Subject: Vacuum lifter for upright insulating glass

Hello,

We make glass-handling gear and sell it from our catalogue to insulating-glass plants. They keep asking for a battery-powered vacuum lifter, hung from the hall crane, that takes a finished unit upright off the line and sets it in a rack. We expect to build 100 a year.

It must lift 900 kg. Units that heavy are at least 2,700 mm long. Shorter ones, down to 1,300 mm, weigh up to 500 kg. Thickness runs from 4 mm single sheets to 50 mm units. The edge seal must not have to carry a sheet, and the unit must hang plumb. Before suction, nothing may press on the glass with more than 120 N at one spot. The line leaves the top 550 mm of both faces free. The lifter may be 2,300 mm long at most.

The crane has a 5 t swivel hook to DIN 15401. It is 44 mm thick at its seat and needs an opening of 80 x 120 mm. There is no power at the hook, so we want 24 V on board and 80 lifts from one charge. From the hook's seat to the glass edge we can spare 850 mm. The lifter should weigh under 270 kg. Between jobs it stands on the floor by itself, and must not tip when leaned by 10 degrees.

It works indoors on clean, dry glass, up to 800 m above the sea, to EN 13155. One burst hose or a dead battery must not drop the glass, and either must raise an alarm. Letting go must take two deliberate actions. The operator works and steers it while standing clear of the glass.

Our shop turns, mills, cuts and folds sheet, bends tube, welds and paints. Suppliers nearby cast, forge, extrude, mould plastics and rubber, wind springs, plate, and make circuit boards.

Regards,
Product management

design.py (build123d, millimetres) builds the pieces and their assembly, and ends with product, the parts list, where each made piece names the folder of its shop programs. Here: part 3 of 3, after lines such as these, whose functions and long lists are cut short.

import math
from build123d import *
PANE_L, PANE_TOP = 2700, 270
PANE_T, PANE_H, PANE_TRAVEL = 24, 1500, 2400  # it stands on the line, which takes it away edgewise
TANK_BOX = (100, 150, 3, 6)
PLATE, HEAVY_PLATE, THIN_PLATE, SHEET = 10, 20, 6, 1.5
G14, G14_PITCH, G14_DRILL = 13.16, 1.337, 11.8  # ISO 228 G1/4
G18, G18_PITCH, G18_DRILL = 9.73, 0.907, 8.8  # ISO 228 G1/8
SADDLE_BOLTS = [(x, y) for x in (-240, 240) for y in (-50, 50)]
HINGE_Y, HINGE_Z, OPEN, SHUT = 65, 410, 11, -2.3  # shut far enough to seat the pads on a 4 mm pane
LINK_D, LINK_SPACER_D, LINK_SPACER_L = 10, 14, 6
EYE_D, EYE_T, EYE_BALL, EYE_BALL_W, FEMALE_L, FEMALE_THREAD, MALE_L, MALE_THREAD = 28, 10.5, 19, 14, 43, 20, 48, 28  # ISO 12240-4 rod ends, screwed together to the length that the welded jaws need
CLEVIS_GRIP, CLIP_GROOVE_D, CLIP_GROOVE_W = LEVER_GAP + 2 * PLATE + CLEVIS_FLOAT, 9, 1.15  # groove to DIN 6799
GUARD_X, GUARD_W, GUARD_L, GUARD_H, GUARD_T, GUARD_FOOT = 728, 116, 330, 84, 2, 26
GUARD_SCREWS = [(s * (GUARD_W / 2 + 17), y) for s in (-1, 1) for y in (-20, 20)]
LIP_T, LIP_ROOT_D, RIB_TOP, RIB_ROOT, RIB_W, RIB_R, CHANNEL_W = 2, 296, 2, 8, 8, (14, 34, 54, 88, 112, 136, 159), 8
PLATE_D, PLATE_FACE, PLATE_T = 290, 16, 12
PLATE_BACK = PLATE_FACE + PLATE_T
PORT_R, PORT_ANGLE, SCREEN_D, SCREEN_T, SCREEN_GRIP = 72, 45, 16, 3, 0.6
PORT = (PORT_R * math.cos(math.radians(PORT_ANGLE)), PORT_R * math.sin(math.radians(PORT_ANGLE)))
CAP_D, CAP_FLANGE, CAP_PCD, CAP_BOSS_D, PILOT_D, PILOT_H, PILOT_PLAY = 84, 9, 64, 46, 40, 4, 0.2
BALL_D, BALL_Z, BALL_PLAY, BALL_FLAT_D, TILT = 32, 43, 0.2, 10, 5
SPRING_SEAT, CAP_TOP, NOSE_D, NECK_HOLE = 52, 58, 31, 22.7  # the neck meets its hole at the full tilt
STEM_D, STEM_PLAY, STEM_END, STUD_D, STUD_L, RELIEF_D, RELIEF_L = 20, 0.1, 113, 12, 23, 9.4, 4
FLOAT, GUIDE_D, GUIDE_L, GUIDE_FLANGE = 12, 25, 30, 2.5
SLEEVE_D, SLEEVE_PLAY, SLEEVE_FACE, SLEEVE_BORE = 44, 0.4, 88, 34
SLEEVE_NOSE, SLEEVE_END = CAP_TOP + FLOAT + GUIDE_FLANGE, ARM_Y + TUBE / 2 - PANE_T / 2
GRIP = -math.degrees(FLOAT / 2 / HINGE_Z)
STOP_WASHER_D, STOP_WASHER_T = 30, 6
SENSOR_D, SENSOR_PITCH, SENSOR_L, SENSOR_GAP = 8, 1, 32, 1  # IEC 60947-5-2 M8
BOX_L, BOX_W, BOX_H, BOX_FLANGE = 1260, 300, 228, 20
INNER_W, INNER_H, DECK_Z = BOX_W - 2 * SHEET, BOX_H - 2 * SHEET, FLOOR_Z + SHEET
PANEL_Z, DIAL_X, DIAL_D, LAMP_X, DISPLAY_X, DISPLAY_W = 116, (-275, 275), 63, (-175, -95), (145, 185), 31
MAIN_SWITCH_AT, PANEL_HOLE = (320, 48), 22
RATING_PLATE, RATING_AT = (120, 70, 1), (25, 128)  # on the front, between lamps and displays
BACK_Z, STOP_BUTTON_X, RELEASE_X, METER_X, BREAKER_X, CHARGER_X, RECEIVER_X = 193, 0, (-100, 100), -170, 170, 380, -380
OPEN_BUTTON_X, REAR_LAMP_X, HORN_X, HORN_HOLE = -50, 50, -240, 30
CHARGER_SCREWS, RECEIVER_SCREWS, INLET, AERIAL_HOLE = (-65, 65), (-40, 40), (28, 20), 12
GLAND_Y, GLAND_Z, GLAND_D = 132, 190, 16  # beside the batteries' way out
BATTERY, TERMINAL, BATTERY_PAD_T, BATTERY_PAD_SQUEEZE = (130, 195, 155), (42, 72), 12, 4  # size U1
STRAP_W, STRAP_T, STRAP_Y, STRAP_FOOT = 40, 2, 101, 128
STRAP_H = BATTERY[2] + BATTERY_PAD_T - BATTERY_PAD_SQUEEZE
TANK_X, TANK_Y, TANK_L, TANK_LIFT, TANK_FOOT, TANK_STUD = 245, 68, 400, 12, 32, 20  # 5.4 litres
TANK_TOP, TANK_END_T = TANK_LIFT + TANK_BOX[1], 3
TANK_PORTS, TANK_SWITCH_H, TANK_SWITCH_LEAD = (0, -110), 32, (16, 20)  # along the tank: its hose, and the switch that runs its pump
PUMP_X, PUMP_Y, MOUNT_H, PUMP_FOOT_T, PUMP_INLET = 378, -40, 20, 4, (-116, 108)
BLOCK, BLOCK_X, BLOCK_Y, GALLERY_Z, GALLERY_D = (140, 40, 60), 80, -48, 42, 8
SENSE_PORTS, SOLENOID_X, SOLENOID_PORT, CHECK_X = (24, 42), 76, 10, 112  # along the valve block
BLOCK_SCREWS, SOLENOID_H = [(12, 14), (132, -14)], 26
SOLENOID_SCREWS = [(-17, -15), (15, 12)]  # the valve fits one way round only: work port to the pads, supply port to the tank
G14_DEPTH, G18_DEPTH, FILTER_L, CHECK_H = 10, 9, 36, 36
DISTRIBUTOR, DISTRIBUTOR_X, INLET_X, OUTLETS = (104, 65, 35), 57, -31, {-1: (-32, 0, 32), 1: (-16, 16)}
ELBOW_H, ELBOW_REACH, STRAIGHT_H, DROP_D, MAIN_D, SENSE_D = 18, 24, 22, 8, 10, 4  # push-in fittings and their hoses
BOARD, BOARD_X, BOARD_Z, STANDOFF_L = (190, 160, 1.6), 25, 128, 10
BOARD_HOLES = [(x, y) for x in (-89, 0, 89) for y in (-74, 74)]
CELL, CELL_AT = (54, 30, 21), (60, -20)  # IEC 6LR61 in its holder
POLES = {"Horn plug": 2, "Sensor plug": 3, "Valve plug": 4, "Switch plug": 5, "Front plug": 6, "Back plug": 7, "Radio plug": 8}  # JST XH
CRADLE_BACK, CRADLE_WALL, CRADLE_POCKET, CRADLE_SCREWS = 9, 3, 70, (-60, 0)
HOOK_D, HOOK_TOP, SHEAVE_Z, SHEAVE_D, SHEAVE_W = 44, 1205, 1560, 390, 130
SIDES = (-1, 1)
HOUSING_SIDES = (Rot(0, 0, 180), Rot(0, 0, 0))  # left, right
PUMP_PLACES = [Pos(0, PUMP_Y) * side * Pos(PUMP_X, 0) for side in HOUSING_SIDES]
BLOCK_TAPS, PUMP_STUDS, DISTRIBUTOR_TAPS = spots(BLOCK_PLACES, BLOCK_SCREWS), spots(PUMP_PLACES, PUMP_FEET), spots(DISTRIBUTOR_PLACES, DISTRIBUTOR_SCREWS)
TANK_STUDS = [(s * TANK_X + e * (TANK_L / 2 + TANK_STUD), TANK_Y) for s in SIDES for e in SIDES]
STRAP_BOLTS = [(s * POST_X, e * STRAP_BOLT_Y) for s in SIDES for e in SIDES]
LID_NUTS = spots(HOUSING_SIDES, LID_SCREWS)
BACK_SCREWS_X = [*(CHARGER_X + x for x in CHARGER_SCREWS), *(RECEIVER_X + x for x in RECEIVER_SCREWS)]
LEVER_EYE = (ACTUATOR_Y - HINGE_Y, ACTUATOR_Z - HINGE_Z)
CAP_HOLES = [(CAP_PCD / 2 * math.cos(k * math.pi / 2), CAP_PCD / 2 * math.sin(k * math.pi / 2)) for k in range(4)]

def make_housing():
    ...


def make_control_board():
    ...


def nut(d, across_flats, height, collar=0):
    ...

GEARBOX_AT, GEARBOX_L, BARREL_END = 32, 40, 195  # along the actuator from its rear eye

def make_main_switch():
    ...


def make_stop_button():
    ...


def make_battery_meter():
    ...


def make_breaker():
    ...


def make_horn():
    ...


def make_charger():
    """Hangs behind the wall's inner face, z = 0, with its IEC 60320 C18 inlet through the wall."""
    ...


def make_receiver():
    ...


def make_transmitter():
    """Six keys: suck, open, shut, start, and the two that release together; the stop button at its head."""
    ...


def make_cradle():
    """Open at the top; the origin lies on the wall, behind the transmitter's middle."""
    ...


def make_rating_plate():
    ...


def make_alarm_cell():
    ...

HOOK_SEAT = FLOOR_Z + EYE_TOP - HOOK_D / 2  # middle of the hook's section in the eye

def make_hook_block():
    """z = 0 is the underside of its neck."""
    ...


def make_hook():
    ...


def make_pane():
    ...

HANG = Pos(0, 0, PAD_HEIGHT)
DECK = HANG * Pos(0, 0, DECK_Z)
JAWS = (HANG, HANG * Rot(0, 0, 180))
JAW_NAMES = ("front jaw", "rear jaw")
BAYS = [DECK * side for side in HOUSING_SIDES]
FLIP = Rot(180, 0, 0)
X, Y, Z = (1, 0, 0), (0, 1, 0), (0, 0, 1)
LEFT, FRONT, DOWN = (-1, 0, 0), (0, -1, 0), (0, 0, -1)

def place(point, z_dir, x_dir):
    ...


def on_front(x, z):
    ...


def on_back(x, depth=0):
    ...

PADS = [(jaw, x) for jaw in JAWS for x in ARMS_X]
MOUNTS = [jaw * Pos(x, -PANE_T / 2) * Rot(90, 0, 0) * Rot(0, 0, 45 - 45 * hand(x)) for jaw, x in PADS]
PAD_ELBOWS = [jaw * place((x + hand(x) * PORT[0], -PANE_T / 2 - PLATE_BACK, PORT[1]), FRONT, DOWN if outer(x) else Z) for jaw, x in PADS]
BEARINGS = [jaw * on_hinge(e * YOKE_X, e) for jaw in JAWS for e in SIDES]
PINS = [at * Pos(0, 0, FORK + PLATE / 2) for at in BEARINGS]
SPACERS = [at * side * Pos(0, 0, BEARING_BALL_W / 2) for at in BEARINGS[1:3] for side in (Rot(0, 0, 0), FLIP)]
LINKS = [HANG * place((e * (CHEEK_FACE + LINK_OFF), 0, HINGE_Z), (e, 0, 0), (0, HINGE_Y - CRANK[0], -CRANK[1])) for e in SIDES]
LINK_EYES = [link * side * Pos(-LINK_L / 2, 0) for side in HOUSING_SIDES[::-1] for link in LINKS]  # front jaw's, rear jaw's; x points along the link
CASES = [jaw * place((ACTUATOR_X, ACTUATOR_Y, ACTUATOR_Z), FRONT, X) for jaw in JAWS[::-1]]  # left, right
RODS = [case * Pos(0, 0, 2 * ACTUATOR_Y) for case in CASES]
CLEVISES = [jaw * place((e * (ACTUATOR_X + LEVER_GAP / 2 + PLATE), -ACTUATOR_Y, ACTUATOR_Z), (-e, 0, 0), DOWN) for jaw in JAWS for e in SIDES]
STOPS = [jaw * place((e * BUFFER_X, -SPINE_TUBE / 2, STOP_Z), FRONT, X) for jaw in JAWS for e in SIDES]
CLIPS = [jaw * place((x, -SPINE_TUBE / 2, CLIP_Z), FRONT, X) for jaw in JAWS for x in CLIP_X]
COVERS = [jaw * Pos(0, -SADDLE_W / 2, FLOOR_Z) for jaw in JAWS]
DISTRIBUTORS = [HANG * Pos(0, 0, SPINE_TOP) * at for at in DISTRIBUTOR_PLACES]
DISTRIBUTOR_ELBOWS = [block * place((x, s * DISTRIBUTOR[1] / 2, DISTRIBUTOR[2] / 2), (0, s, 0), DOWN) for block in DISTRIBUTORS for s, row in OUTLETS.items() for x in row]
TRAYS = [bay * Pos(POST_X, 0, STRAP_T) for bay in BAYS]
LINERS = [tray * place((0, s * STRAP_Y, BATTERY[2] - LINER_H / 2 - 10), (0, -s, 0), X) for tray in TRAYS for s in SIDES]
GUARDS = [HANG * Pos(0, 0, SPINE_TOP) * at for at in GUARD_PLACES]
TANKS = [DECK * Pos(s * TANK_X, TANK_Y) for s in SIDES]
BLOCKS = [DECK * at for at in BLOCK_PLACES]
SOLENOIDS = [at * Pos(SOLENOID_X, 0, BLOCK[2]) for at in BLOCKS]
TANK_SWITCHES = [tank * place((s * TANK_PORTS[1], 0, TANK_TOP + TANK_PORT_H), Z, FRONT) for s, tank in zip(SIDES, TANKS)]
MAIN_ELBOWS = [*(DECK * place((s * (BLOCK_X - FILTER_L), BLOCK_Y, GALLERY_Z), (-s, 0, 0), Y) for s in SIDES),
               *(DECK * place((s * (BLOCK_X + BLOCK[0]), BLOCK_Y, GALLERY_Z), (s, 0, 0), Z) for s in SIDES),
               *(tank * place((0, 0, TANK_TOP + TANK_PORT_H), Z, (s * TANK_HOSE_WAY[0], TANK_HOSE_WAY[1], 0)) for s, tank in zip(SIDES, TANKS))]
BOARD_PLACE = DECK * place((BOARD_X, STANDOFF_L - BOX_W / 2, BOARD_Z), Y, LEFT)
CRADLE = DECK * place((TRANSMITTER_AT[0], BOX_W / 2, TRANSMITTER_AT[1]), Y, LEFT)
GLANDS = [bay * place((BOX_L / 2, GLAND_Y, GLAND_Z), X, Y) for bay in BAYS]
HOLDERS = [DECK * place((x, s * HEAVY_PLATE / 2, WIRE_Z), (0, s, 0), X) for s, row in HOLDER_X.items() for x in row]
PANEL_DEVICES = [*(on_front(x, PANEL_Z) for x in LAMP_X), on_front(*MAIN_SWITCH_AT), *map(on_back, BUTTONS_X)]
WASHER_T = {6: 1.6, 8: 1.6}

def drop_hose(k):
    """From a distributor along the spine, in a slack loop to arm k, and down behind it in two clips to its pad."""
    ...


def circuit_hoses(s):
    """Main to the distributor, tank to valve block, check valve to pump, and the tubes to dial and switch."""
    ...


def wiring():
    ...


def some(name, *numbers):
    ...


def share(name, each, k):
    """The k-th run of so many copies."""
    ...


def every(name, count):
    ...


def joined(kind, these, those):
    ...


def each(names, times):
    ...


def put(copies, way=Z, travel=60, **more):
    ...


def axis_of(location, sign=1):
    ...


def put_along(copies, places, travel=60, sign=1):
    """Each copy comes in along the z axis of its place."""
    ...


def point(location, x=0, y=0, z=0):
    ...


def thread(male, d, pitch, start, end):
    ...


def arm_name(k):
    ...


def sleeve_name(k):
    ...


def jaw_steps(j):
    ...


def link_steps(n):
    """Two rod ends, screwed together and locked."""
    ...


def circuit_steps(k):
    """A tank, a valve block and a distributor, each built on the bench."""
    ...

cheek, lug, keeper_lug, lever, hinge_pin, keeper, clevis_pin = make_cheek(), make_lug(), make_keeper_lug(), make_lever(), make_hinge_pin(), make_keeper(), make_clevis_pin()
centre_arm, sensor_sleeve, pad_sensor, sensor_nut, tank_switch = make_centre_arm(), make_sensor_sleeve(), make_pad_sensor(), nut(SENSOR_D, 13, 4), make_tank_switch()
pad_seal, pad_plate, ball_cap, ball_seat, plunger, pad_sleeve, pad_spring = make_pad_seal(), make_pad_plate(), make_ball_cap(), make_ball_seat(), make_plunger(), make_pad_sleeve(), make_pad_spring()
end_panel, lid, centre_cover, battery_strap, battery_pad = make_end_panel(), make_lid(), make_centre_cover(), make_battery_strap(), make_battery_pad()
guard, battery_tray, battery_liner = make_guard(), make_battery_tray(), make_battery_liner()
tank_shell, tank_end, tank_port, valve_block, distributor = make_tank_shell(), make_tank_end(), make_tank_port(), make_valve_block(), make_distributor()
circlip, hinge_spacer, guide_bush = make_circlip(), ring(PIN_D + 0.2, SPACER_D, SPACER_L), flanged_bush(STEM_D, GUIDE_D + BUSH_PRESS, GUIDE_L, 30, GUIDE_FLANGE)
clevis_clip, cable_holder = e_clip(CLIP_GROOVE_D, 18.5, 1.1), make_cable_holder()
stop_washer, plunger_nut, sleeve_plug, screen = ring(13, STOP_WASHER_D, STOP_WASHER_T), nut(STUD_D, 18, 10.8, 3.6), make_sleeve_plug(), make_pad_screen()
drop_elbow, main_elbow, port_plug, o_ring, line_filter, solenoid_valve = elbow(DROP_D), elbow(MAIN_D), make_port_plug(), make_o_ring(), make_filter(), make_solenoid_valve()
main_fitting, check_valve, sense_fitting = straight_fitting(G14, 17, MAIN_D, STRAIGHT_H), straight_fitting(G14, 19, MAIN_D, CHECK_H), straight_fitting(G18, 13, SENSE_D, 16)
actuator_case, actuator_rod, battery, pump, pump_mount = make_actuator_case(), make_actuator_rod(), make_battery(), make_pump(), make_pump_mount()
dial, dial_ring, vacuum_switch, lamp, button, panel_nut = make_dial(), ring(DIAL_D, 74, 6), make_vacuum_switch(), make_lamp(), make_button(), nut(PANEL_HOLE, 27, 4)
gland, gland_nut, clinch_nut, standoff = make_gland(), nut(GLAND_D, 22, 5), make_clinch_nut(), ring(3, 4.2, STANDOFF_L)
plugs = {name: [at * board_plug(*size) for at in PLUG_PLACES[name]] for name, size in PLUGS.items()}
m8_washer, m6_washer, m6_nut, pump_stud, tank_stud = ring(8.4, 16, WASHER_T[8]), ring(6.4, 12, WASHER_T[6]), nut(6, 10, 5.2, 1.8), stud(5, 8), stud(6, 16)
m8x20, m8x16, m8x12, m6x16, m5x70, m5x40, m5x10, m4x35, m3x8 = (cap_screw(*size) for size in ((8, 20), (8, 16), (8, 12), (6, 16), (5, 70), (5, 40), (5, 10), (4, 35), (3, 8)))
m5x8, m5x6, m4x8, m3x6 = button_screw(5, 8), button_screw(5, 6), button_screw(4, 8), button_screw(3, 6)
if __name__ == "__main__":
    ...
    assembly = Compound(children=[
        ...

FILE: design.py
        *[at * actuator_case for at in CASES],  # Actuator case
        *[at * actuator_rod for at in RODS],  # Actuator rod
        *[at * clevis_pin for at in CLEVISES],  # Clevis pin
        *[at * Pos(0, 0, CLEVIS_GRIP) * clevis_clip for at in CLEVISES],  # E-clip
        *[at * guard for at in GUARDS],  # Guard
        *[at * Pos(x, y, GUARD_T) * m5x8 for at in GUARDS for x, y in GUARD_SCREWS],  # Guard screw

        *[at * pad_sleeve for at, (_, x) in zip(MOUNTS, PADS) if x],  # Pad sleeve
        *[at * sensor_sleeve for at in MOUNTS[2::5]],  # Sensor sleeve
        *[at * Pos(0, 0, SLEEVE_NOSE) * FLIP * guide_bush for at in MOUNTS],  # Guide bush
        *[at * Pos(0, 0, SLEEVE_END) * sleeve_plug for at in MOUNTS],  # Sleeve plug
        *[at * plunger for at in MOUNTS],  # Plunger
        *[at * Pos(0, 0, STEM_END) * stop_washer for at in MOUNTS],  # Stop washer
        *[at * Pos(0, 0, STEM_END + STOP_WASHER_T) * plunger_nut for at in MOUNTS],  # Plunger nut
        *[at * Pos(0, 0, SPRING_SEAT) * pad_spring for at in MOUNTS],  # Pad spring
        *[at * ball_cap for at in MOUNTS],  # Ball cap
        *[at * ball_seat for at in MOUNTS],  # Ball seat
        *[at * pad_plate for at in MOUNTS],  # Pad plate
        *[at * pad_seal for at in MOUNTS],  # Pad seal
        *[at * Pos(*PORT, PLATE_FACE - SCREEN_T) * screen for at in MOUNTS],  # Pad screen
        *[at * Pos(x, y, PLATE_BACK + CAP_FLANGE) * m8x20 for at in MOUNTS for x, y in CAP_HOLES],  # Pad screw
        *[at * drop_elbow for at in PAD_ELBOWS + DISTRIBUTOR_ELBOWS],  # Drop elbow

        DECK * make_housing(),  # Housing-1
        *[bay * place((BOX_L / 2 - SHEET, 0, 0), X, Y) * end_panel for bay in BAYS],  # End panel
        *[bay * Pos(0, 0, INNER_H + SHEET) * lid for bay in BAYS],  # Lid
        *[DECK * Pos(x, y, INNER_H) * FLIP * clinch_nut for x, y in LID_NUTS],  # Clinch nut
        *[DECK * Pos(x, y, INNER_H + 2 * SHEET) * m5x6 for x, y in LID_NUTS],  # Lid screw
        *[DECK * Pos(x, y, z) * m8_washer for z, places in ((0, SADDLE_BOLTS), (2 * STRAP_T, STRAP_BOLTS)) for x, y in places],  # Housing washer
        *[DECK * Pos(x, y, WASHER_T[8]) * m8x12 for x, y in SADDLE_BOLTS],  # Housing bolt
        *[DECK * Pos(x, y, 2 * STRAP_T + WASHER_T[8]) * m8x16 for x, y in STRAP_BOLTS],  # Strap bolt
        *[at * battery_tray for at in TRAYS],  # Battery tray
        *[at * battery for at in TRAYS],  # Battery
        *[at * Pos(0, 0, STRAP_H - BATTERY_PAD_T) * battery_pad for at in TRAYS],  # Battery pad
        *[at * battery_strap for at in TRAYS],  # Battery strap
        *[at * battery_liner for at in LINERS],  # Battery liner
        *[at * side * Pos(0, 0, TANK_TOP - TANK_BOX[1] / 2) * tank_shell for at, side in zip(TANKS, HOUSING_SIDES)],  # Tank shell
        *[at * side * Pos(TANK_L / 2, 0) * tank_end for at in TANKS for side in HOUSING_SIDES],  # Tank end
        *[at * side * Pos(x, 0, TANK_TOP) * tank_port for at, side in zip(TANKS, HOUSING_SIDES) for x in TANK_PORTS],  # Tank port
        *[at * tank_switch for at in TANK_SWITCHES],  # Tank switch
        *[DECK * Pos(x, y, -SHEET) * tank_stud for x, y in TANK_STUDS],  # Tank stud
        *[DECK * Pos(x, y, TANK_END_T) * m6_washer for x, y in TANK_STUDS],  # Tank washer
        *[DECK * Pos(x, y, TANK_END_T + WASHER_T[6]) * m6_nut for x, y in TANK_STUDS],  # Tank nut
        *[DECK * Pos(x, y, -SHEET) * pump_stud for x, y in PUMP_STUDS],  # Pump stud
        *[DECK * Pos(x, y) * pump_mount for x, y in PUMP_STUDS],  # Pump mount
        *[DECK * at * Pos(0, 0, MOUNT_H) * pump for at in PUMP_PLACES],  # Pump
        *[DECK * Pos(x, y, MOUNT_H + PUMP_FOOT_T) * m5x10 for x, y in PUMP_STUDS],  # Pump screw
        *[at * valve_block for at in BLOCKS],  # Valve block
        *[at * Pos(x, y, BLOCK[2]) * m5x70 for at in BLOCKS for x, y in BLOCK_SCREWS],  # Block screw
        *[at * solenoid_valve for at in SOLENOIDS],  # Solenoid valve
        *[at * Pos(s * SOLENOID_PORT, 0, 0.75) * o_ring for at in SOLENOIDS for s in SIDES],  # O-ring
        *[at * Pos(x, y, SOLENOID_H) * m4x35 for at in SOLENOIDS for x, y in SOLENOID_SCREWS],  # Solenoid screw
        *[at * Pos(CHECK_X, 0, BLOCK[2]) * check_valve for at in BLOCKS],  # Check valve
        *[at * Pos(x, 0, BLOCK[2]) * sense_fitting for at in BLOCKS for x in SENSE_PORTS],  # Sense fitting
        *[at * place((0, 0, GALLERY_Z), LEFT, DOWN) * line_filter for at in BLOCKS],  # Filter
        *[at * main_elbow for at in MAIN_ELBOWS],  # Main elbow
        *[BOARD_PLACE * Pos(x, y, -STANDOFF_L) * standoff for x, y in BOARD_HOLES],  # Standoff
        BOARD_PLACE * make_control_board(),  # Control board-1
        *[BOARD_PLACE * Pos(x, y, BOARD[2]) * m3x6 for x, y in BOARD_HOLES],  # Board screw
        *plugs["Supply plug"],  # Supply plug
        *plugs["Stop plug"],  # Stop plug
        *plugs["Pump plug"],  # Pump plug
        *plugs["Actuator plug"],  # Actuator plug
        *plugs["Horn plug"],  # Horn plug
        *plugs["Sensor plug"],  # Sensor plug
        *plugs["Valve plug"],  # Valve plug
        *plugs["Switch plug"],  # Switch plug
        *plugs["Front plug"],  # Front plug
        *plugs["Back plug"],  # Back plug
        *plugs["Radio plug"],  # Radio plug
        BOARD_PLACE * Pos(*CELL_AT, BOARD[2]) * make_alarm_cell(),  # Alarm cell-1
        *[on_front(x, PANEL_Z) * dial for x in DIAL_X],  # Dial
        *[on_front(x, PANEL_Z) * Pos(0, 0, -SHEET) * FLIP * dial_ring for x in DIAL_X],  # Dial ring
        *[on_front(x, PANEL_Z) * vacuum_switch for x in DISPLAY_X],  # Vacuum switch
        *[at * lamp for at in (on_front(LAMP_X[0], PANEL_Z), on_back(REAR_LAMP_X))],  # Red lamp
        on_front(LAMP_X[1], PANEL_Z) * lamp,  # Green lamp-1
        on_front(*MAIN_SWITCH_AT) * make_main_switch(),  # Main switch-1
        on_front(*RATING_AT) * make_rating_plate(),  # Rating plate-1
        on_back(STOP_BUTTON_X) * make_stop_button(),  # Stop button-1
        *[on_back(x) * button for x in RELEASE_X],  # Release button
        on_back(OPEN_BUTTON_X) * button,  # Open button-1
        on_back(HORN_X) * make_horn(),  # Horn-1
        on_back(HORN_X, SHEET) * FLIP * nut(HORN_HOLE, 36, 5),  # Horn nut-1
        on_back(METER_X) * make_battery_meter(),  # Battery meter-1
        on_back(BREAKER_X) * make_breaker(),  # Breaker-1
        *[at * Pos(0, 0, -SHEET) * FLIP * panel_nut for at in PANEL_DEVICES],  # Panel nut
        on_back(CHARGER_X, SHEET) * make_charger(),  # Charger-1
        on_back(RECEIVER_X, SHEET) * make_receiver(),  # Receiver-1
        *[on_back(x) * m4x8 for x in BACK_SCREWS_X],  # Back screw
        *[at * gland for at in GLANDS],  # Gland
        *[at * Pos(0, 0, -SHEET) * FLIP * gland_nut for at in GLANDS],  # Gland nut
        *[at * cable_holder for at in HOLDERS],  # Cable holder

        CRADLE * make_cradle(),  # Cradle-1
        *[CRADLE * Pos(0, y, -SHEET) * FLIP * m4x8 for y in CRADLE_SCREWS],  # Cradle screw
        CRADLE * Pos(0, 0, CRADLE_BACK) * make_transmitter(),  # Transmitter-1

        HANG * Pos(0, 0, HOOK_TOP) * make_hook_block(),  # Hook block-1
        HANG * Pos(0, 0, HOOK_SEAT) * make_hook(),  # Hook-1
        HANG * Pos(0, 0, PANE_TOP) * make_pane(),  # Pane-1
    ])

    YELLOW, LIGHT_GREY, ZINC = "#e8a414 paint", "#cfcac3 paint", "zinc steel"
    S355, DC01, ALUMINIUM, ALLOY = "structural steel S355", "steel DC01", "aluminium 6061-T6", "alloy steel 42CrMo4"
    COARSE = {4: 0.7, 5: 0.8, 6: 1, 8: 1.25, 10: 1.5, 12: 1.75}

    def made(name, material, finish, **more):
        return {name: {"folder": name.lower().replace(" ", "_"), "material": material, "finish": finish, **more}}

    def bought(name, what, finish=None, material=None, grams=None, *threads, **more):
        given = {"finish": finish, "material": material, "grams": grams, "threads": list(threads), **more}
        return {name: {"bought": what, **{key: value for key, value in given.items() if value}}}

    g14_male, m22_male = thread(True, G14, G14_PITCH, 0, -8), thread(True, PANEL_HOLE, 1, 0, -14)
    tapped = lambda d, xs: [thread(False, d, COARSE[d], (x, 0, 0), (x, 0, -10)) for x in xs]
    ACTUATOR = "linear actuator 24 V 4 A, 2000 N, 14 mm/s, stroke 100, 238 between eyes when in, self-locking screw, end switches, IP65"
    VACUUM = -0.9
    BEARING = "maintenance-free spherical plain bearing ISO 12240-1 GE 20 C, 20x35x16"
    FEMALE_END, MALE_END = (f"maintenance-free rod end ISO 12240-4, bore 10, {kind} M10" for kind in ("female", "male"))
    HOOK_BLOCK = "crane hook block 5 t with swivel hook"

    pieces = {}
    for entry in [
        *[made(name, S355, YELLOW) for name in ("Spine", "Centre post", "Post", "Saddle", "Lifting plate", "Post plate", "Buffer plate", "Yoke", "Stop boss", "Jaw beam", "Arm", "Centre arm", "Outer arm", "Foot", "Sole", "Cheek", "Lug", "Keeper lug", "Lever", "Pad sleeve", "Sensor sleeve")],
        *[made(name, DC01, LIGHT_GREY) for name in ("Housing", "End panel", "Lid")],
        *[made(name, "mild steel S235", "#3f5f8a paint") for name in ("Tank shell", "Tank end", "Tank port")],
        *[made(name, ALUMINIUM, "aluminium") for name in ("Pad plate", "Ball cap", "Valve block", "Distributor")],
        *[made(name, ALLOY, ZINC) for name in ("Hinge pin", "Clevis pin")],
        made("Plunger", ALLOY, "chrome", threads=[thread(True, STUD_D, COARSE[STUD_D], STEM_END + STUD_L, STEM_END + RELIEF_L)]),
        made("Centre cover", DC01, "#a9a5a8 paint"), made("Guard", DC01, YELLOW), made("Battery tray", DC01, ZINC), made("Battery strap", DC01, ZINC), made("Keeper", S355, ZINC), made("Ball seat", "acetal (POM)", "white plastic"),
        made("Pad seal", "rubber NBR", "#33408f rubber"), made("Battery pad", "foam", "black rubber"), made("Battery liner", "foam", "black rubber"), made("Pad spring", "spring steel", ZINC), made("Control board", "FR4", "green plastic"),
        *[bought(name, what) for name, what in {
            "Pad screw": "ISO4762 M8x20", "Housing bolt": "ISO4762 M8x12", "Strap bolt": "ISO4762 M8x16", "Distributor screw": "ISO4762 M5x40", "Keeper screw": "ISO4762 M6x16", "Block screw": "ISO4762 M5x70", "Pump screw": "ISO4762 M5x10",
            "Solenoid screw": "ISO4762 M4x35", "Valve foot screw": "ISO4762 M3x8", "Lid screw": "ISO7380 M5x6", "Guard screw": "ISO7380 M5x8", "Clip screw": "ISO7380 M5x8", "Cover screw": "ISO7380 M4x8", "Back screw": "ISO7380 M4x8",
            "Board screw": "ISO7380 M3x6", "Plunger nut": "ISO7040 M12", "Tank nut": "ISO7040 M6", "Stop nut": "ISO4032 M10", "Housing washer": "ISO7089 M8", "Tank washer": "ISO7089 M6", "E-clip": "DIN6799 9",
            "Link bolt": "ISO4762 M10x30", "Link nut": "ISO4035 M10", "Sensor nut": "ISO4035 M8x1", "Drop clip screw": "ISO7380 M5x8", "Cradle screw": "ISO7380 M4x8",
            "Clinch nut": "CLINCH M5", "Standoff": "STANDOFF M3x10", "Tank stud": "STUD M6x16", "Pump stud": "STUD M5x8", "O-ring": "ORING 10x2", "Gland": "GLAND M16"}.items()],
        bought("Stop washer", "heavy washer DIN 7349 M12", ZINC, "steel", 27),
        bought("Hinge race", BEARING, "blackened steel", "steel", 35), bought("Hinge ball", BEARING, "chrome", "steel", 30),
        bought("Circlip", "internal circlip DIN 472 35x1.5", "blackened steel", "spring steel", 4, flexible=True),
        bought("Hinge spacer", "spacer sleeve 20x26x8", ZINC, "steel", 13),
        bought("Guide bush", "flanged oil-filled bronze bush 20x25x30, flange 30x2.5", "bronze", "sintered bronze", 39),
        bought("Female rod end", FEMALE_END, ZINC, "steel", 60, thread(False, LINK_D, COARSE[LINK_D], (FEMALE_L, 0, 0), (FEMALE_L - FEMALE_THREAD, 0, 0))), bought("Female end ball", FEMALE_END, "chrome", "steel", 16),
        bought("Male rod end", MALE_END, ZINC, "steel", 42, thread(True, LINK_D, COARSE[LINK_D], (MALE_L, 0, 0), (MALE_L - MALE_THREAD, 0, 0))), bought("Male end ball", MALE_END, "chrome", "steel", 16),
        bought("Link spacer", "spacer sleeve 10x14x6", ZINC, "steel", 3),
        bought("Gland nut", "gland locknut EN 62444 M16x1.5", "#8d8f91 plastic", "PA6", 2, thread(False, GLAND_D, 1.5, 0, 5)),
        bought("Cable holder", "self-adhesive cable holder 19x19", "white plastic", "PA6", 2),
        bought("Parking foot", "polyurethane buffer 60x25, stud M10, yellow", "#e8a414 plastic", "TPU", 120, thread(True, 10, COARSE[10], 0, -PLATE)),
        bought("Edge buffer", "polyurethane buffer 60x40, stud M10", "black rubber", "TPU", 160, thread(True, 10, COARSE[10], 0, -PLATE)),
        bought("Jaw stop", "rubber-faced stop screw 25x15, M10x35", "black rubber", "steel", 40, thread(True, 10, COARSE[10], 0, -35)),
        bought("Arm cap", "tube cap 60x60", "black plastic", "TPE", 18),
        bought("Foot cap", "tube cap 60x60, yellow", "#e8a414 plastic", "TPE", 18),
        bought("Sleeve plug", "hole plug 34, yellow", "#e8a414 plastic", "TPE", 3),
        bought("Spine cap", "tube cap 80x80, yellow", "#e8a414 plastic", "TPE", 35),
        bought("Drop clip", "stand-off clip for an 8 mm hose and a 4 mm lead", "black plastic", "PA6", 5),
        bought("Hose clip", "twin hose clip 2x8", "#e8a414 plastic", "PA6", 4),
        bought("Pad screen", "suction pad strainer 16x3", "brass", "brass", 3),
        bought("Drop elbow", "push-in swivel elbow G1/4, 8 mm, with sealing ring", "chrome", "brass", 32, g14_male),
        bought("Main elbow", "push-in swivel elbow G1/4, 10 mm, with sealing ring", "chrome", "brass", 40, g14_male),
        bought("Main fitting", "push-in fitting G1/4, 10 mm, with sealing ring", "chrome", "brass", 24, thread(True, G14, G14_PITCH, 0, -7)),
        bought("Sense fitting", "push-in fitting G1/8, 4 mm, with sealing ring", "chrome", "brass", 10, thread(True, G18, G18_PITCH, 0, -7)),
        bought("Check valve", "vacuum check valve G1/4 to 10 mm push-in", "brass", "brass", 55, thread(True, G14, G14_PITCH, 0, -7)),
        bought("Port plug", "sealing plug G1/4", "chrome", "brass", 14, g14_male),
        bought("Filter", "vacuum line filter with water trap G1/4, 40 micron, screw-on bowl", "white plastic", "PA6", 60, g14_male, thread(False, G14, G14_PITCH, FILTER_L, FILTER_L - G14_DEPTH)),
        bought("Shut-off valve", "hand shut-off angle valve, 8 mm push-in", "#e6e2dc paint", "aluminium", 90),
        bought("Solenoid valve", "latching 3/2 vacuum solenoid valve 24 V 5 W, keyed sub-base, with silencer and hand override", "black plastic", "aluminium", 330),
        bought("Pump", "twin-head diaphragm vacuum pump 24 V 3.5 A, 60 l/min, 0.9 bar, with silencer", "aluminium", "aluminium", 3200),
        bought("Pump mount", "anti-vibration mount 20x20, M5 female both ends", "black rubber", "rubber", 14, thread(False, 5, COARSE[5], 0, 8), thread(False, 5, COARSE[5], MOUNT_H, MOUNT_H - 8)),
        bought("Actuator case", ACTUATOR, "#3a3a3c paint", "aluminium", 1250), bought("Actuator rod", ACTUATOR, "chrome", "stainless steel 304", 300),
        bought("Battery", "sealed lead battery 12 V 35 Ah, size U1", "black plastic", "ABS", 10500),
        bought("Charger", "sealed class II battery charger 24 V 4 A with fused IEC inlet", "black plastic", "ABS V0", 650, *tapped(4, CHARGER_SCREWS)),
        bought("Receiver", "safety radio receiver 24 V 1 W, five channel relays and a monitored stop relay, with aerial", "black plastic", "ABS", 160, *tapped(4, RECEIVER_SCREWS)),
        bought("Transmitter", "hand-held safety radio transmitter with six keys, emergency stop and its own cells", "#e07818 plastic", "ABS", 280),
        bought("Cradle", "wall cradle of the radio transmitter, with two M4 inserts", "black plastic", "ABS", 90, *[thread(False, 4, COARSE[4], (0, y, 0), (0, y, CRADLE_BACK - 1)) for y in CRADLE_SCREWS]),
        bought("Dial", "vacuum gauge 63 mm, 0 to -1 bar, 4 mm push-in", "#e4e2de plastic", "ABS", 130, thread(True, DIAL_D, 1.5, 0, -14)),
        bought("Dial ring", "gauge panel ring M63x1.5", "black plastic", "PA6", 8, thread(False, DIAL_D, 1.5, 0, 6)),
        bought("Vacuum switch", "digital vacuum switch 24 V 1 W, two PNP outputs with their own set points, with panel adapter", "black plastic", "PA6", 45),
        bought("Tank switch", "diaphragm vacuum switch G1/4, contact 24 V 2 A, shut under 0.70 bar and open from 0.75", "brass", "brass", 70, g14_male),
        bought("Pad sensor", "inductive proximity switch M8x1, 24 V 0.2 W, PNP normally closed, range 2 mm, with light", "chrome", "stainless steel 304", 12, thread(True, SENSOR_D, SENSOR_PITCH, 0, SENSOR_L - 4)),
        bought("Horn", "panel piezo horn 30 mm, 6 to 30 V 0.7 W, 100 dB(A) at 1 m", "black plastic", "PA6", 45, thread(True, HORN_HOLE, 1.5, 0, -14)),
        bought("Horn nut", "panel nut M30x1.5", "black plastic", "PA6", 4, thread(False, HORN_HOLE, 1.5, 0, 5)),
        bought("Alarm cell", "9 V alkaline block 6LR61 in a board holder", "black plastic", "ABS", 55),
        bought("Red lamp", "signal lamp 22 mm, red LED 24 V 0.5 W", "#6a2a3a plastic", "PC", 22, m22_male),
        bought("Green lamp", "signal lamp 22 mm, green LED 24 V 0.5 W", "#58e0a8 plastic", "PC", 22, m22_male),
        bought("Main switch", "rotary main switch 22 mm, two poles, 24 V 32 A", "black plastic", "PA6", 60, m22_male),
        bought("Stop button", "emergency stop button 22 mm, normally closed, 24 V 10 A", "red plastic", "PA6", 50, m22_male),
        bought("Release button", "push button 22 mm, 24 V 3 A", "#2050b0 plastic", "PA6", 25, m22_male),
        bought("Open button", "push button 22 mm, black, 24 V 3 A", "black plastic", "PA6", 25, m22_male),
        bought("Battery meter", "panel voltmeter 22 mm, 24 V 0.3 W", "black plastic", "PC", 20, m22_male),
        bought("Breaker", "thermal circuit breaker 22 mm, 32 V 16 A", "black plastic", "PA6", 35, m22_male),
        bought("Rating plate", "self-adhesive rating plate 120x70; in a unit, no sheet over 660 kg, or 330 kg with the outer pads shut off", "aluminium", "aluminium", 23),
        bought("Panel nut", "panel nut M22x1", "black plastic", "PA6", 2, thread(False, PANEL_HOLE, 1, 0, 4)),
        bought("Supply plug", "keyed board header with plug, XT60, 2 poles, 30 A", "yellow plastic", "PA6", 7),
        bought("Stop plug", "keyed board header with plug, JST VH 2 poles, 10 A", "white plastic", "PA6", 2),
        bought("Pump plug", "keyed board header with plug, Mini-Fit 4 poles, 9 A", "white plastic", "PA6", 4),
        bought("Actuator plug", "keyed board header with plug, 2 poles, 5.08 mm, 12 A", "green plastic", "PA6", 5),
        *[bought(name, f"keyed board header with plug, JST XH {poles} poles, 3 A", "white plastic", "PA6", 1) for name, poles in POLES.items()],
        bought("Hook block", HOOK_BLOCK, YELLOW, "steel", 32000), bought("Hook", HOOK_BLOCK, "blackened steel", "steel", 6000),
        bought("Pane", "insulating glass unit 2700x1500, 4-16-4", "clear", "glass", 81000, prop=True),
    ]:
        pieces.update(entry)

    moving = {
        "crane": ["Hook block-1"],
        "pane": ["Pane-1"],
        **{name: [copy for piece, count in {"Jaw beam": 1, "Arm": 2, "Centre arm": 1, "Outer arm": 2, "Foot": 2, "Sole": 2, "Parking foot": 2, "Cheek": 2, "Lug": 2, "Keeper lug": 2, "Lever": 4, "Arm cap": 3, "Foot cap": 2,
                                            "Drop clip": 10, "Drop clip screw": 10, "Shut-off valve": 2, "Valve foot screw": 4, "Pad sensor": 1, "Sensor nut": 1, "Hinge pin": 2, "Hinge ball": 2, "Hinge spacer": 2,
                                            "Keeper": 2, "Keeper screw": 4, "Link spacer": 2, "Link bolt": 2, "Female end ball": 2 - 2 * j, "Clevis pin": 2, "E-clip": 2, "Pad sleeve": 4, "Sensor sleeve": 1,
                                            "Guide bush": 5, "Sleeve plug": 5, "Pad spring": 5}.items() for copy in share(piece, count, j)] + every("Male end ball", 2 * j) for j, name in enumerate(JAW_NAMES)},
        **{f"{side} link": [f"{piece}-{n}" for piece in ("Female rod end", "Male rod end", "Link nut")] for n, side in enumerate(("left", "right"), 1)},
        **{f"{side} {part}": [f"Actuator {part}-{n}"] for n, side in enumerate(("left", "right"), 1) for part in ("case", "rod")},
        **{f"plunger {n}": [f"{piece}-{n}" for piece in ("Plunger", "Stop washer", "Plunger nut")] for n in range(1, 11)},
        **{f"pad {n}": [f"{piece}-{n}" for piece in ("Pad plate", "Pad seal", "Pad screen", "Ball cap", "Ball seat", "Drop elbow")] + share("Pad screw", 4, n - 1) for n in range(1, 11)},
    }
    frame = [copy for piece, count in {
        "Hook": 1, "Spine": 1, "Centre post": 2, "Spine cap": 2, "Post": 6, "Saddle": 1, "Lifting plate": 1, "Post plate": 2, "Buffer plate": 4, "Edge buffer": 4, "Yoke": 2, "Hinge race": 4, "Circlip": 4, "Stop boss": 4, "Stop nut": 4, "Jaw stop": 4,
        "Hose clip": 8, "Clip screw": 8, "Distributor": 2, "Distributor screw": 4, "Main fitting": 2, "Port plug": 2, "Centre cover": 2, "Cover screw": 4, "Housing": 1, "End panel": 2, "Lid": 2, "Clinch nut": 12,
        "Lid screw": 12, "Housing washer": 8, "Housing bolt": 4, "Strap bolt": 4, "Cable holder": 4, "Guard": 2, "Guard screw": 8, "Battery tray": 2, "Battery": 2, "Battery pad": 2, "Battery liner": 4, "Battery strap": 2, "Tank shell": 2, "Tank end": 4, "Tank port": 4, "Tank switch": 2, "Tank stud": 4, "Tank washer": 4, "Tank nut": 4,
        "Pump stud": 8, "Pump mount": 8, "Pump": 2, "Pump screw": 8, "Valve block": 2, "Block screw": 4, "Solenoid valve": 2, "O-ring": 4, "Solenoid screw": 4, "Check valve": 2, "Sense fitting": 4, "Filter": 2,
        "Main elbow": 6, "Standoff": 6, "Control board": 1, "Board screw": 6, **{name: len(copies) for name, copies in plugs.items()}, "Alarm cell": 1, "Dial": 2, "Dial ring": 2, "Vacuum switch": 2, "Red lamp": 2, "Green lamp": 1,
        "Main switch": 1, "Stop button": 1, "Release button": 2, "Battery meter": 1, "Breaker": 1, "Open button": 1, "Horn": 1, "Horn nut": 1, "Panel nut": 10, "Charger": 1, "Receiver": 1, "Cradle": 1, "Cradle screw": 2, "Transmitter": 1, "Rating plate": 1, "Back screw": 4, "Gland": 2, "Gland nut": 2}.items()
        for copy in every(piece, count)] + share("Drop elbow", 10, 1)

    all_arms, sleeves, beams = [arm_name(k) for k in range(10)], [sleeve_name(k) for k in range(10)], every("Jaw beam", 2)
    board_plugs = [*(copy for name, copies in plugs.items() for copy in every(name, len(copies))), "Alarm cell-1"]
    front_devices, back_devices = ["Red lamp-1", "Green lamp-1", "Main switch-1"], ["Stop button-1", *every("Release button", 2), "Battery meter-1", "Breaker-1", "Open button-1", "Red lamp-2", "Horn-1"]

    def stroke(angle):
        """The actuators' travel when the jaws have opened so far."""
        return math.trunc(20 * (Vector(LEVER_EYE).rotate(Axis.Z, angle).X - LEVER_EYE[0])) / 10

    def floats(travel):
        return {f"float {n}": travel for n in range(1, 11)}

    product = {
        "name": "Two-jaw vacuum lifter for upright glass",
        "yearly": 100,
        "pieces": pieces,
        "bodies": {**moving, "frame": frame},
        "joins": [
            # MAG fillet welds on frame, jaws and tanks; the housing's ends are TIG welded. Screws without a locknut get medium threadlocker.
            *joined("weld", [*every("Centre post", 2), *every("Post", 6), *every("Yoke", 2), *every("Stop boss", 4)], ["Spine-1"]),
            *joined("weld", [*every("Centre post", 2), "Lifting plate-1"], ["Saddle-1"]),
            *joined("weld", [*every("Post plate", 2), *every("Buffer plate", 4)], every("Post", 6)),
            *joined("weld", all_arms, each(beams, 5)), *joined("weld", sleeves, all_arms),
            *joined("weld", every("Cheek", 4), each(beams, 2)), *joined("weld", every("Lug", 4), each(beams, 2)), *joined("weld", every("Keeper lug", 4), each(beams, 2)),
            *joined("weld", every("Lever", 8), each(beams, 4)),
            *joined("weld", every("Foot", 4), every("Outer arm", 4)), *joined("weld", every("Sole", 4), every("Outer arm", 4)), *joined("weld", every("Sole", 4), every("Foot", 4)),
            *joined("weld", every("Tank end", 4), each(every("Tank shell", 2), 2)), *joined("weld", every("Tank port", 4), each(every("Tank shell", 2), 2)),
            *joined("weld", every("End panel", 2), ["Housing-1"]),
            *joined("press", every("Hinge race", 4), some("Yoke", 1, 2, 2, 1)), *joined("press", every("Guide bush", 10), sleeves), *joined("press", every("Spine cap", 2), ["Spine-1"]),
            *joined("press", every("Sleeve plug", 10), sleeves), *joined("press", every("Arm cap", 6), all_arms[1:4] + all_arms[6:9]), *joined("press", every("Foot cap", 4), every("Foot", 4)),
            *joined("press", every("Pad screen", 10), every("Pad seal", 10)),
            *joined("press", [*every("Clinch nut", 12), *every("Standoff", 6), *every("Tank stud", 4), *every("Pump stud", 8)], ["Housing-1"]),
            *joined("snap", every("Circlip", 4), some("Yoke", 1, 2, 2, 1)), *joined("snap", every("Vacuum switch", 2), ["Housing-1"]),
            *joined("overmould", every("Pad seal", 10), every("Pad plate", 10)),
            *joined("glue", every("Battery pad", 2), every("Battery strap", 2)), *joined("glue", every("Battery liner", 4), each(every("Battery strap", 2), 2)),
            *joined("glue", every("Cable holder", 4), ["Lifting plate-1"]), ["Rating plate-1", "Housing-1", "glue"],
            *joined("solder", board_plugs, ["Control board-1"]),  # only header and holder are soldered; plug and cell latch in them and pull out
            ["Transmitter-1", "Cradle-1", "rests"],
            ["Hook-1", "Lifting plate-1", "linked"],
        ],
        "joints": [
            {"name": "swivel", "type": "hinge", "on": "crane", "moves": "frame", "at": point(HANG, z=HOOK_TOP + 20), "axis": Z, "holds_by": "hand"},
            # The pane has no guide in the lifter: the line rolls it between the open jaws, and vacuum and friction then hold it on the pads
            {"name": "pane", "type": "slide", "on": "frame", "moves": "pane", "at": point(HANG), "axis": X, "range": [0, PANE_TRAVEL], "loose": True},
            *[{"name": name, "type": "hinge", "on": "frame", "moves": name, "at": point(jaw, 0, -HINGE_Y, HINGE_Z), "axis": way, "range": [SHUT, OPEN], "after": floats(FLOAT)} for name, jaw, way in zip(JAW_NAMES, JAWS, (LEFT, X))],
            *[joint for k, side in enumerate(("left", "right")) for joint in (
                {"name": f"{side} link", "type": "hinge", "on": "front jaw", "moves": f"{side} link", "at": point(LINK_EYES[k]), "axis": X},
                {"name": f"{side} actuator eye", "type": "hinge", "on": JAW_NAMES[k], "moves": f"{side} case", "at": point(CASES[k]), "axis": X},
                {"name": f"{side} actuator", "type": "slide", "on": f"{side} case", "moves": f"{side} rod", "at": point(CASES[k], z=BARREL_END - 20), "axis": axis_of(CASES[k]), "range": [stroke(OPEN), stroke(SHUT)], "after": floats(FLOAT)})],
            # A free pad droops to the end of its tilt and the glass sets it square; only its hose limits its turning on the ball
            *[joint for n, at in enumerate(MOUNTS, 1) for joint in (
                {"name": f"float {n}", "type": "slide", "on": JAW_NAMES[n > 5], "moves": f"plunger {n}", "at": point(at, z=SLEEVE_FACE), "axis": axis_of(at), "range": [0, FLOAT]},
                {"name": f"ball {n}", "type": "ball", "on": f"plunger {n}", "moves": f"pad {n}", "at": point(at, z=BALL_Z), "axis": axis_of(at), "range": [-TILT, TILT], "holds_by": "load"})],
        ],
        "loops": [
            *[{"between": [f"{side} link", "rear jaw"], "at": point(LINK_EYES[k + 2]), "axis": X} for k, side in enumerate(("left", "right"))],
            *[{"between": [f"{side} rod", JAW_NAMES[1 - k]], "at": point(RODS[k]), "axis": X} for k, side in enumerate(("left", "right"))],
        ],
        "stops": [
            # Each jaw has two stops, set just past the actuators' inner end switches; one is named. Closing ends at a pad sensor, whatever the pane's thickness
            *[{"joint": name, "at": OPEN, "between": [f"Jaw beam-{j + 1}", f"Jaw stop-{2 * j + 1}"]} for j, name in enumerate(JAW_NAMES)],
            *[stop for n in range(1, 11) for stop in ({"joint": f"float {n}", "at": 0, "between": [f"Stop washer-{n}", sleeves[n - 1]]}, {"joint": f"float {n}", "at": FLOAT, "between": [f"Ball cap-{n}", f"Guide bush-{n}"]})],
        ],
        "springs": [{"copy": f"Pad spring-{n}", "from": [f"pad {n}", point(at, z=SPRING_SEAT)], "to": [JAW_NAMES[n > 5], point(at, z=SLEEVE_FACE)]} for n, at in enumerate(MOUNTS, 1)],
        # The brake is the actuator's self-locking screw
        "drives": [{"joint": f"{side} actuator", "by": [f"Actuator case-{n}", f"Actuator rod-{n}"], "rated": 2000, "peak": 2500, "speed": 14, "brake": True} for n, side in enumerate(("left", "right"), 1)],
        "tools": [{"on": f"Centre arm-{j + 1}", "at": point(MOUNTS[5 * j + 2]), "payload_kg": 450} for j in range(2)],
        # Rails. 24 V: two 12 V 35 Ah batteries in series, 16 A breaker, main switch, 2.5 mm2 wire to the board's supply plug; the charger feeds it behind the breaker with 4 A.
        #   Neither pole is tied to the frame. The mains end inside the sealed class II charger. On the board each branch has a fuse of its own:
        #   right and left vacuum circuit, 7.5 A each, and 0.3 A for its switches; jaws, 10 A; controls, 2 A, and from these 5 V 0.5 A and the lamps, 0.3 A; horn, 0.3 A.
        #   9 V: the alarm cell takes over the horn when the 24 V fail. The main switch's second pole cuts it off.
        # Pumps, 3.5 A each: relays K3 and K4 (10 A), 2 x 1.5 mm2. Each tank switch works its own relay, from its own circuit's fuse, with no controller between.
        # Actuators, 4 A peak each: stop button, stop relay K5 and reversing relays K1 and K2 (10 A) in series; 2 x 1.5 mm2 through the glands. Their screws lock themselves.
        #   The two pad sensors lie in series with K2's coil: either ends the closing at 91 N a pad. Behind them, a 20 milliohm shunt in each motor's lead trips at 1000 N, or if the two differ.
        #   K1 opens the jaws only while both vacuum switches find the pads vented. The open button does so without the radio.
        # Stop: the button on the operator's transmitter, or loss of its signal, drops K5; the one on the housing is for service. Pumps and latched valves keep the vacuum.
        # Solenoid valves, 0.2 A pulses, 0.5 mm2: suck from a receiver relay. Release takes two keys, or the two buttons: one feeds the coils, the other grounds them. One that sticks sounds the horn.
        # Vacuum switches on the pads' side, two outputs each: safe from 0.65 bar, vented under 0.05. Green shows while both are safe. The horn and the red lamps, front and back, are held off
        #   only while both are safe or both vented and the controller runs, so a leak, a blown fuse or a flat battery sets them off. Meter: 24 V.
        # Vacuum: the pumps start under 0.70 bar and stop at 0.75, which they reach up to 1000 m above the sea. At the alarm's 0.65 bar, on 344 mm and at a friction of 0.5, a pad holds 3020 N:
        #   ten hold 3.4 times the 900 kg, where EN 13155 asks for twice indoors. If one circuit fails, the other holds 16.3 kN at 0.70 bar, 1.84 times the load, until the pane is set down.
        #   It is no lifter for building sites, where each circuit must hold twice the load.
        "cables": [*[hose for k in range(10) for hose in drop_hose(k)], *[hose for s in SIDES for hose in circuit_hoses(s)], *wiring()],
        "order": [
            {"put": ["Spine-1"]}, put(every("Yoke", 2), DOWN), put([*every("Centre post", 2), *every("Post", 2)]), put(some("Post", 3, 4, 5, 6), DOWN), put(every("Buffer plate", 4), DOWN),
            *put_along(every("Stop boss", 4), STOPS), put(["Saddle-1", *every("Post plate", 2)]), put(["Lifting plate-1"]),
            *[put([f"Hinge race-{n}", f"Hinge ball-{n}"], axis_of(at), 30) for n, at in enumerate(BEARINGS, 1)], *put_along(every("Circlip", 4), BEARINGS, 20),
            put(["Spine cap-1"], LEFT, 20), put(["Spine cap-2"], X, 20), put(every("Edge buffer", 4), DOWN),
            *put_along(every("Stop nut", 4), STOPS), *put_along(every("Jaw stop", 4), STOPS), *put_along(every("Hose clip", 8), CLIPS), *put_along(every("Clip screw", 8), CLIPS),
            *circuit_steps(0), *circuit_steps(1), put(["@distributor 1"], Y, 120), put(["@distributor 2"], FRONT, 120), put(every("Distributor screw", 4), Z, 160), *put_along(share("Drop elbow", 10, 1), DISTRIBUTOR_ELBOWS),
            jaw_steps(0), jaw_steps(1), *put_along(every("Hinge spacer", 4), SPACERS, 15), put(["@front jaw"], FRONT, 250), put(["@rear jaw"], Y, 250),
            *put_along(every("Hinge pin", 4), PINS, 70), put(every("Keeper", 4), DOWN), *put_along(every("Keeper screw", 8), each(PINS, 2), 30),
            *put_along(every("Link spacer", 4), LINK_EYES, 20), *[step for n, at in enumerate(LINKS, 1) for step in (link_steps(n), put([f"@link {n}"], axis_of(at), 30))], *put_along(every("Link bolt", 4), LINK_EYES, 40),
            *[put([f"Actuator case-{n}", f"Actuator rod-{n}"]) for n in (1, 2)], *put_along(every("Clevis pin", 4), CLEVISES, 60, -1), put(every("E-clip", 4), Z, 20), put(every("Guard", 2), Z, 100), put(every("Guard screw", 8), Z, 100),
            {"group": "board", "steps": [{"put": ["Control board-1"]}, put(board_plugs, Y, 20)]},
            {"group": "housing", "steps": [
                {"put": ["Housing-1"]}, put(["End panel-1"], LEFT), put(["End panel-2"], X), *[{"put": [f"Clinch nut-{n}"], "path": [[0, 0, -10], [0, -math.copysign(40, y), 0], [0, 0, 40]]} for n, (_, y) in enumerate(LID_NUTS, 1)], put([*every("Tank stud", 4), *every("Pump stud", 8)], DOWN, 20), put(every("Standoff", 6), FRONT, 20),
                put(["Cradle-1"], Y, 20), {"put": every("Cradle screw", 2), "path": [[0, -50, 0], [0, 0, 200]]},
                {"put": ["@board"], "path": [[0, 20, 0], [0, 0, 180]]}, {"put": every("Board screw", 6), "path": [[0, 50, 0], [0, 0, 180]]},
                put([*every("Dial", 2), *every("Vacuum switch", 2), *front_devices], FRONT), put(["Rating plate-1"], FRONT, 20),
                {"put": [*every("Dial ring", 2), *every("Panel nut", 3)], "path": [[0, 60, 0], [0, 0, 230]]}]},
            put(["@housing"], Z, 420), put(every("Housing washer", 4)), put(every("Housing bolt", 4)),
            *[{"put": [f"@tank {n}"], "path": [[0, 0, 12], [0, 0, 240]]} for n in (1, 2)], put(every("Tank washer", 4), Z, 20), put(every("Tank nut", 4), Z, 20),
            *[put([f"@valve block {n}"], Z, 240) for n in (1, 2)], put(every("Block screw", 4), Z, 80),
            put(every("Pump mount", 8)), put(every("Pump", 2), Z, 240), put(every("Pump screw", 8), Z, 20),
            put(back_devices, Y), {"put": [*some("Panel nut", *range(4, 11)), "Horn nut-1"], "path": [[0, -50, 0], [0, 0, 80]]},
            {"put": ["Charger-1"], "path": [[0, -30, 0], [0, 0, 80]]}, {"put": ["Receiver-1"], "path": [[0, -64, 0], [0, 0, 80]]}, put(every("Back screw", 4), Y, 20),
            *put_along(every("Gland", 2), GLANDS, 20), *[{"put": [f"Gland nut-{n}"], "path": [axis_of(at, -20), [0, -SIDES[n - 1] * 40, 0], [0, 0, 80]]} for n, at in enumerate(GLANDS, 1)],
            *put_along(every("Cable holder", 4), HOLDERS, 15),
            put(every("Battery tray", 2), Z, 240), put(every("Battery", 2), Z, 240),
            *[step for n in (1, 2) for step in ({"group": f"strap {n}", "steps": [{"put": [f"Battery strap-{n}"]}, put([f"Battery pad-{n}"], DOWN, 170), *put_along(share("Battery liner", 2, n - 1), LINERS[2 * n - 2:2 * n], 30)]}, put([f"@strap {n}"], Z, 240))],
            put(share("Housing washer", 4, 1)), put(every("Strap bolt", 4)),
            *put_along(every("Centre cover", 2), [at * Rot(90, 0, 0) for at in COVERS]), put(some("Cover screw", 1, 2), FRONT, 20), put(some("Cover screw", 3, 4), Y, 20),
            put(every("Lid", 2), Z, 200), put(every("Lid screw", 12), Z, 20),
            {"put": ["Hook block-1", "Hook-1"], "path": [[0, 0, -55], [0, 120, 0], [0, 0, 200]]},
            put(["Pane-1"], X, PANE_TRAVEL), put(["Transmitter-1"], Z, 220),
        ],
        "show": [
            {"move": {"left actuator": stroke(OPEN)}, "seconds": 0.9}, {"move": {"pane": PANE_TRAVEL}, "seconds": 0.9}, {"move": {"pane": 0}, "seconds": 0.9},
            {"move": {"left actuator": 0}, "seconds": 0.8}, {"move": {"left actuator": stroke(GRIP), **floats(FLOAT / 2)}, "seconds": 0.4}, {"light": True, "seconds": 0.4}, {"move": {"swivel": 180}, "seconds": 1.7},
        ],
        "carries": [{"on": every("Pad plate", 10), "newtons": 8830}],
        "stands": False,
        "mounted": ["Hook block-1"],
        "spec": {
            "grams": 281000,
            "volts": 24,
            "flows": [  # hoses join them: pad, distributor, valve block, tank
                {"of": "air", "bar": VACUUM, "in": point(MOUNTS[2], *PORT, RIB_ROOT + 2), "out": point(PAD_ELBOWS[2], ELBOW_REACH - 1, 0, ELBOW_H), "bore": 2.5},
                {"of": "air", "bar": VACUUM, "in": point(DISTRIBUTOR_ELBOWS[5], ELBOW_REACH - 1, 0, ELBOW_H), "out": point(DISTRIBUTORS[1], INLET_X, 0, DISTRIBUTOR[2] + STRAIGHT_H - 1), "bore": 5},
                *[{"of": "air", "bar": VACUUM, "in": point(inlet, ELBOW_REACH - 1, 0, ELBOW_H), "out": point(block, CHECK_X, 0, BLOCK[2] + CHECK_H - 1), "bore": 5} for inlet, block in zip(MAIN_ELBOWS, BLOCKS)],
            ],
        },
    }
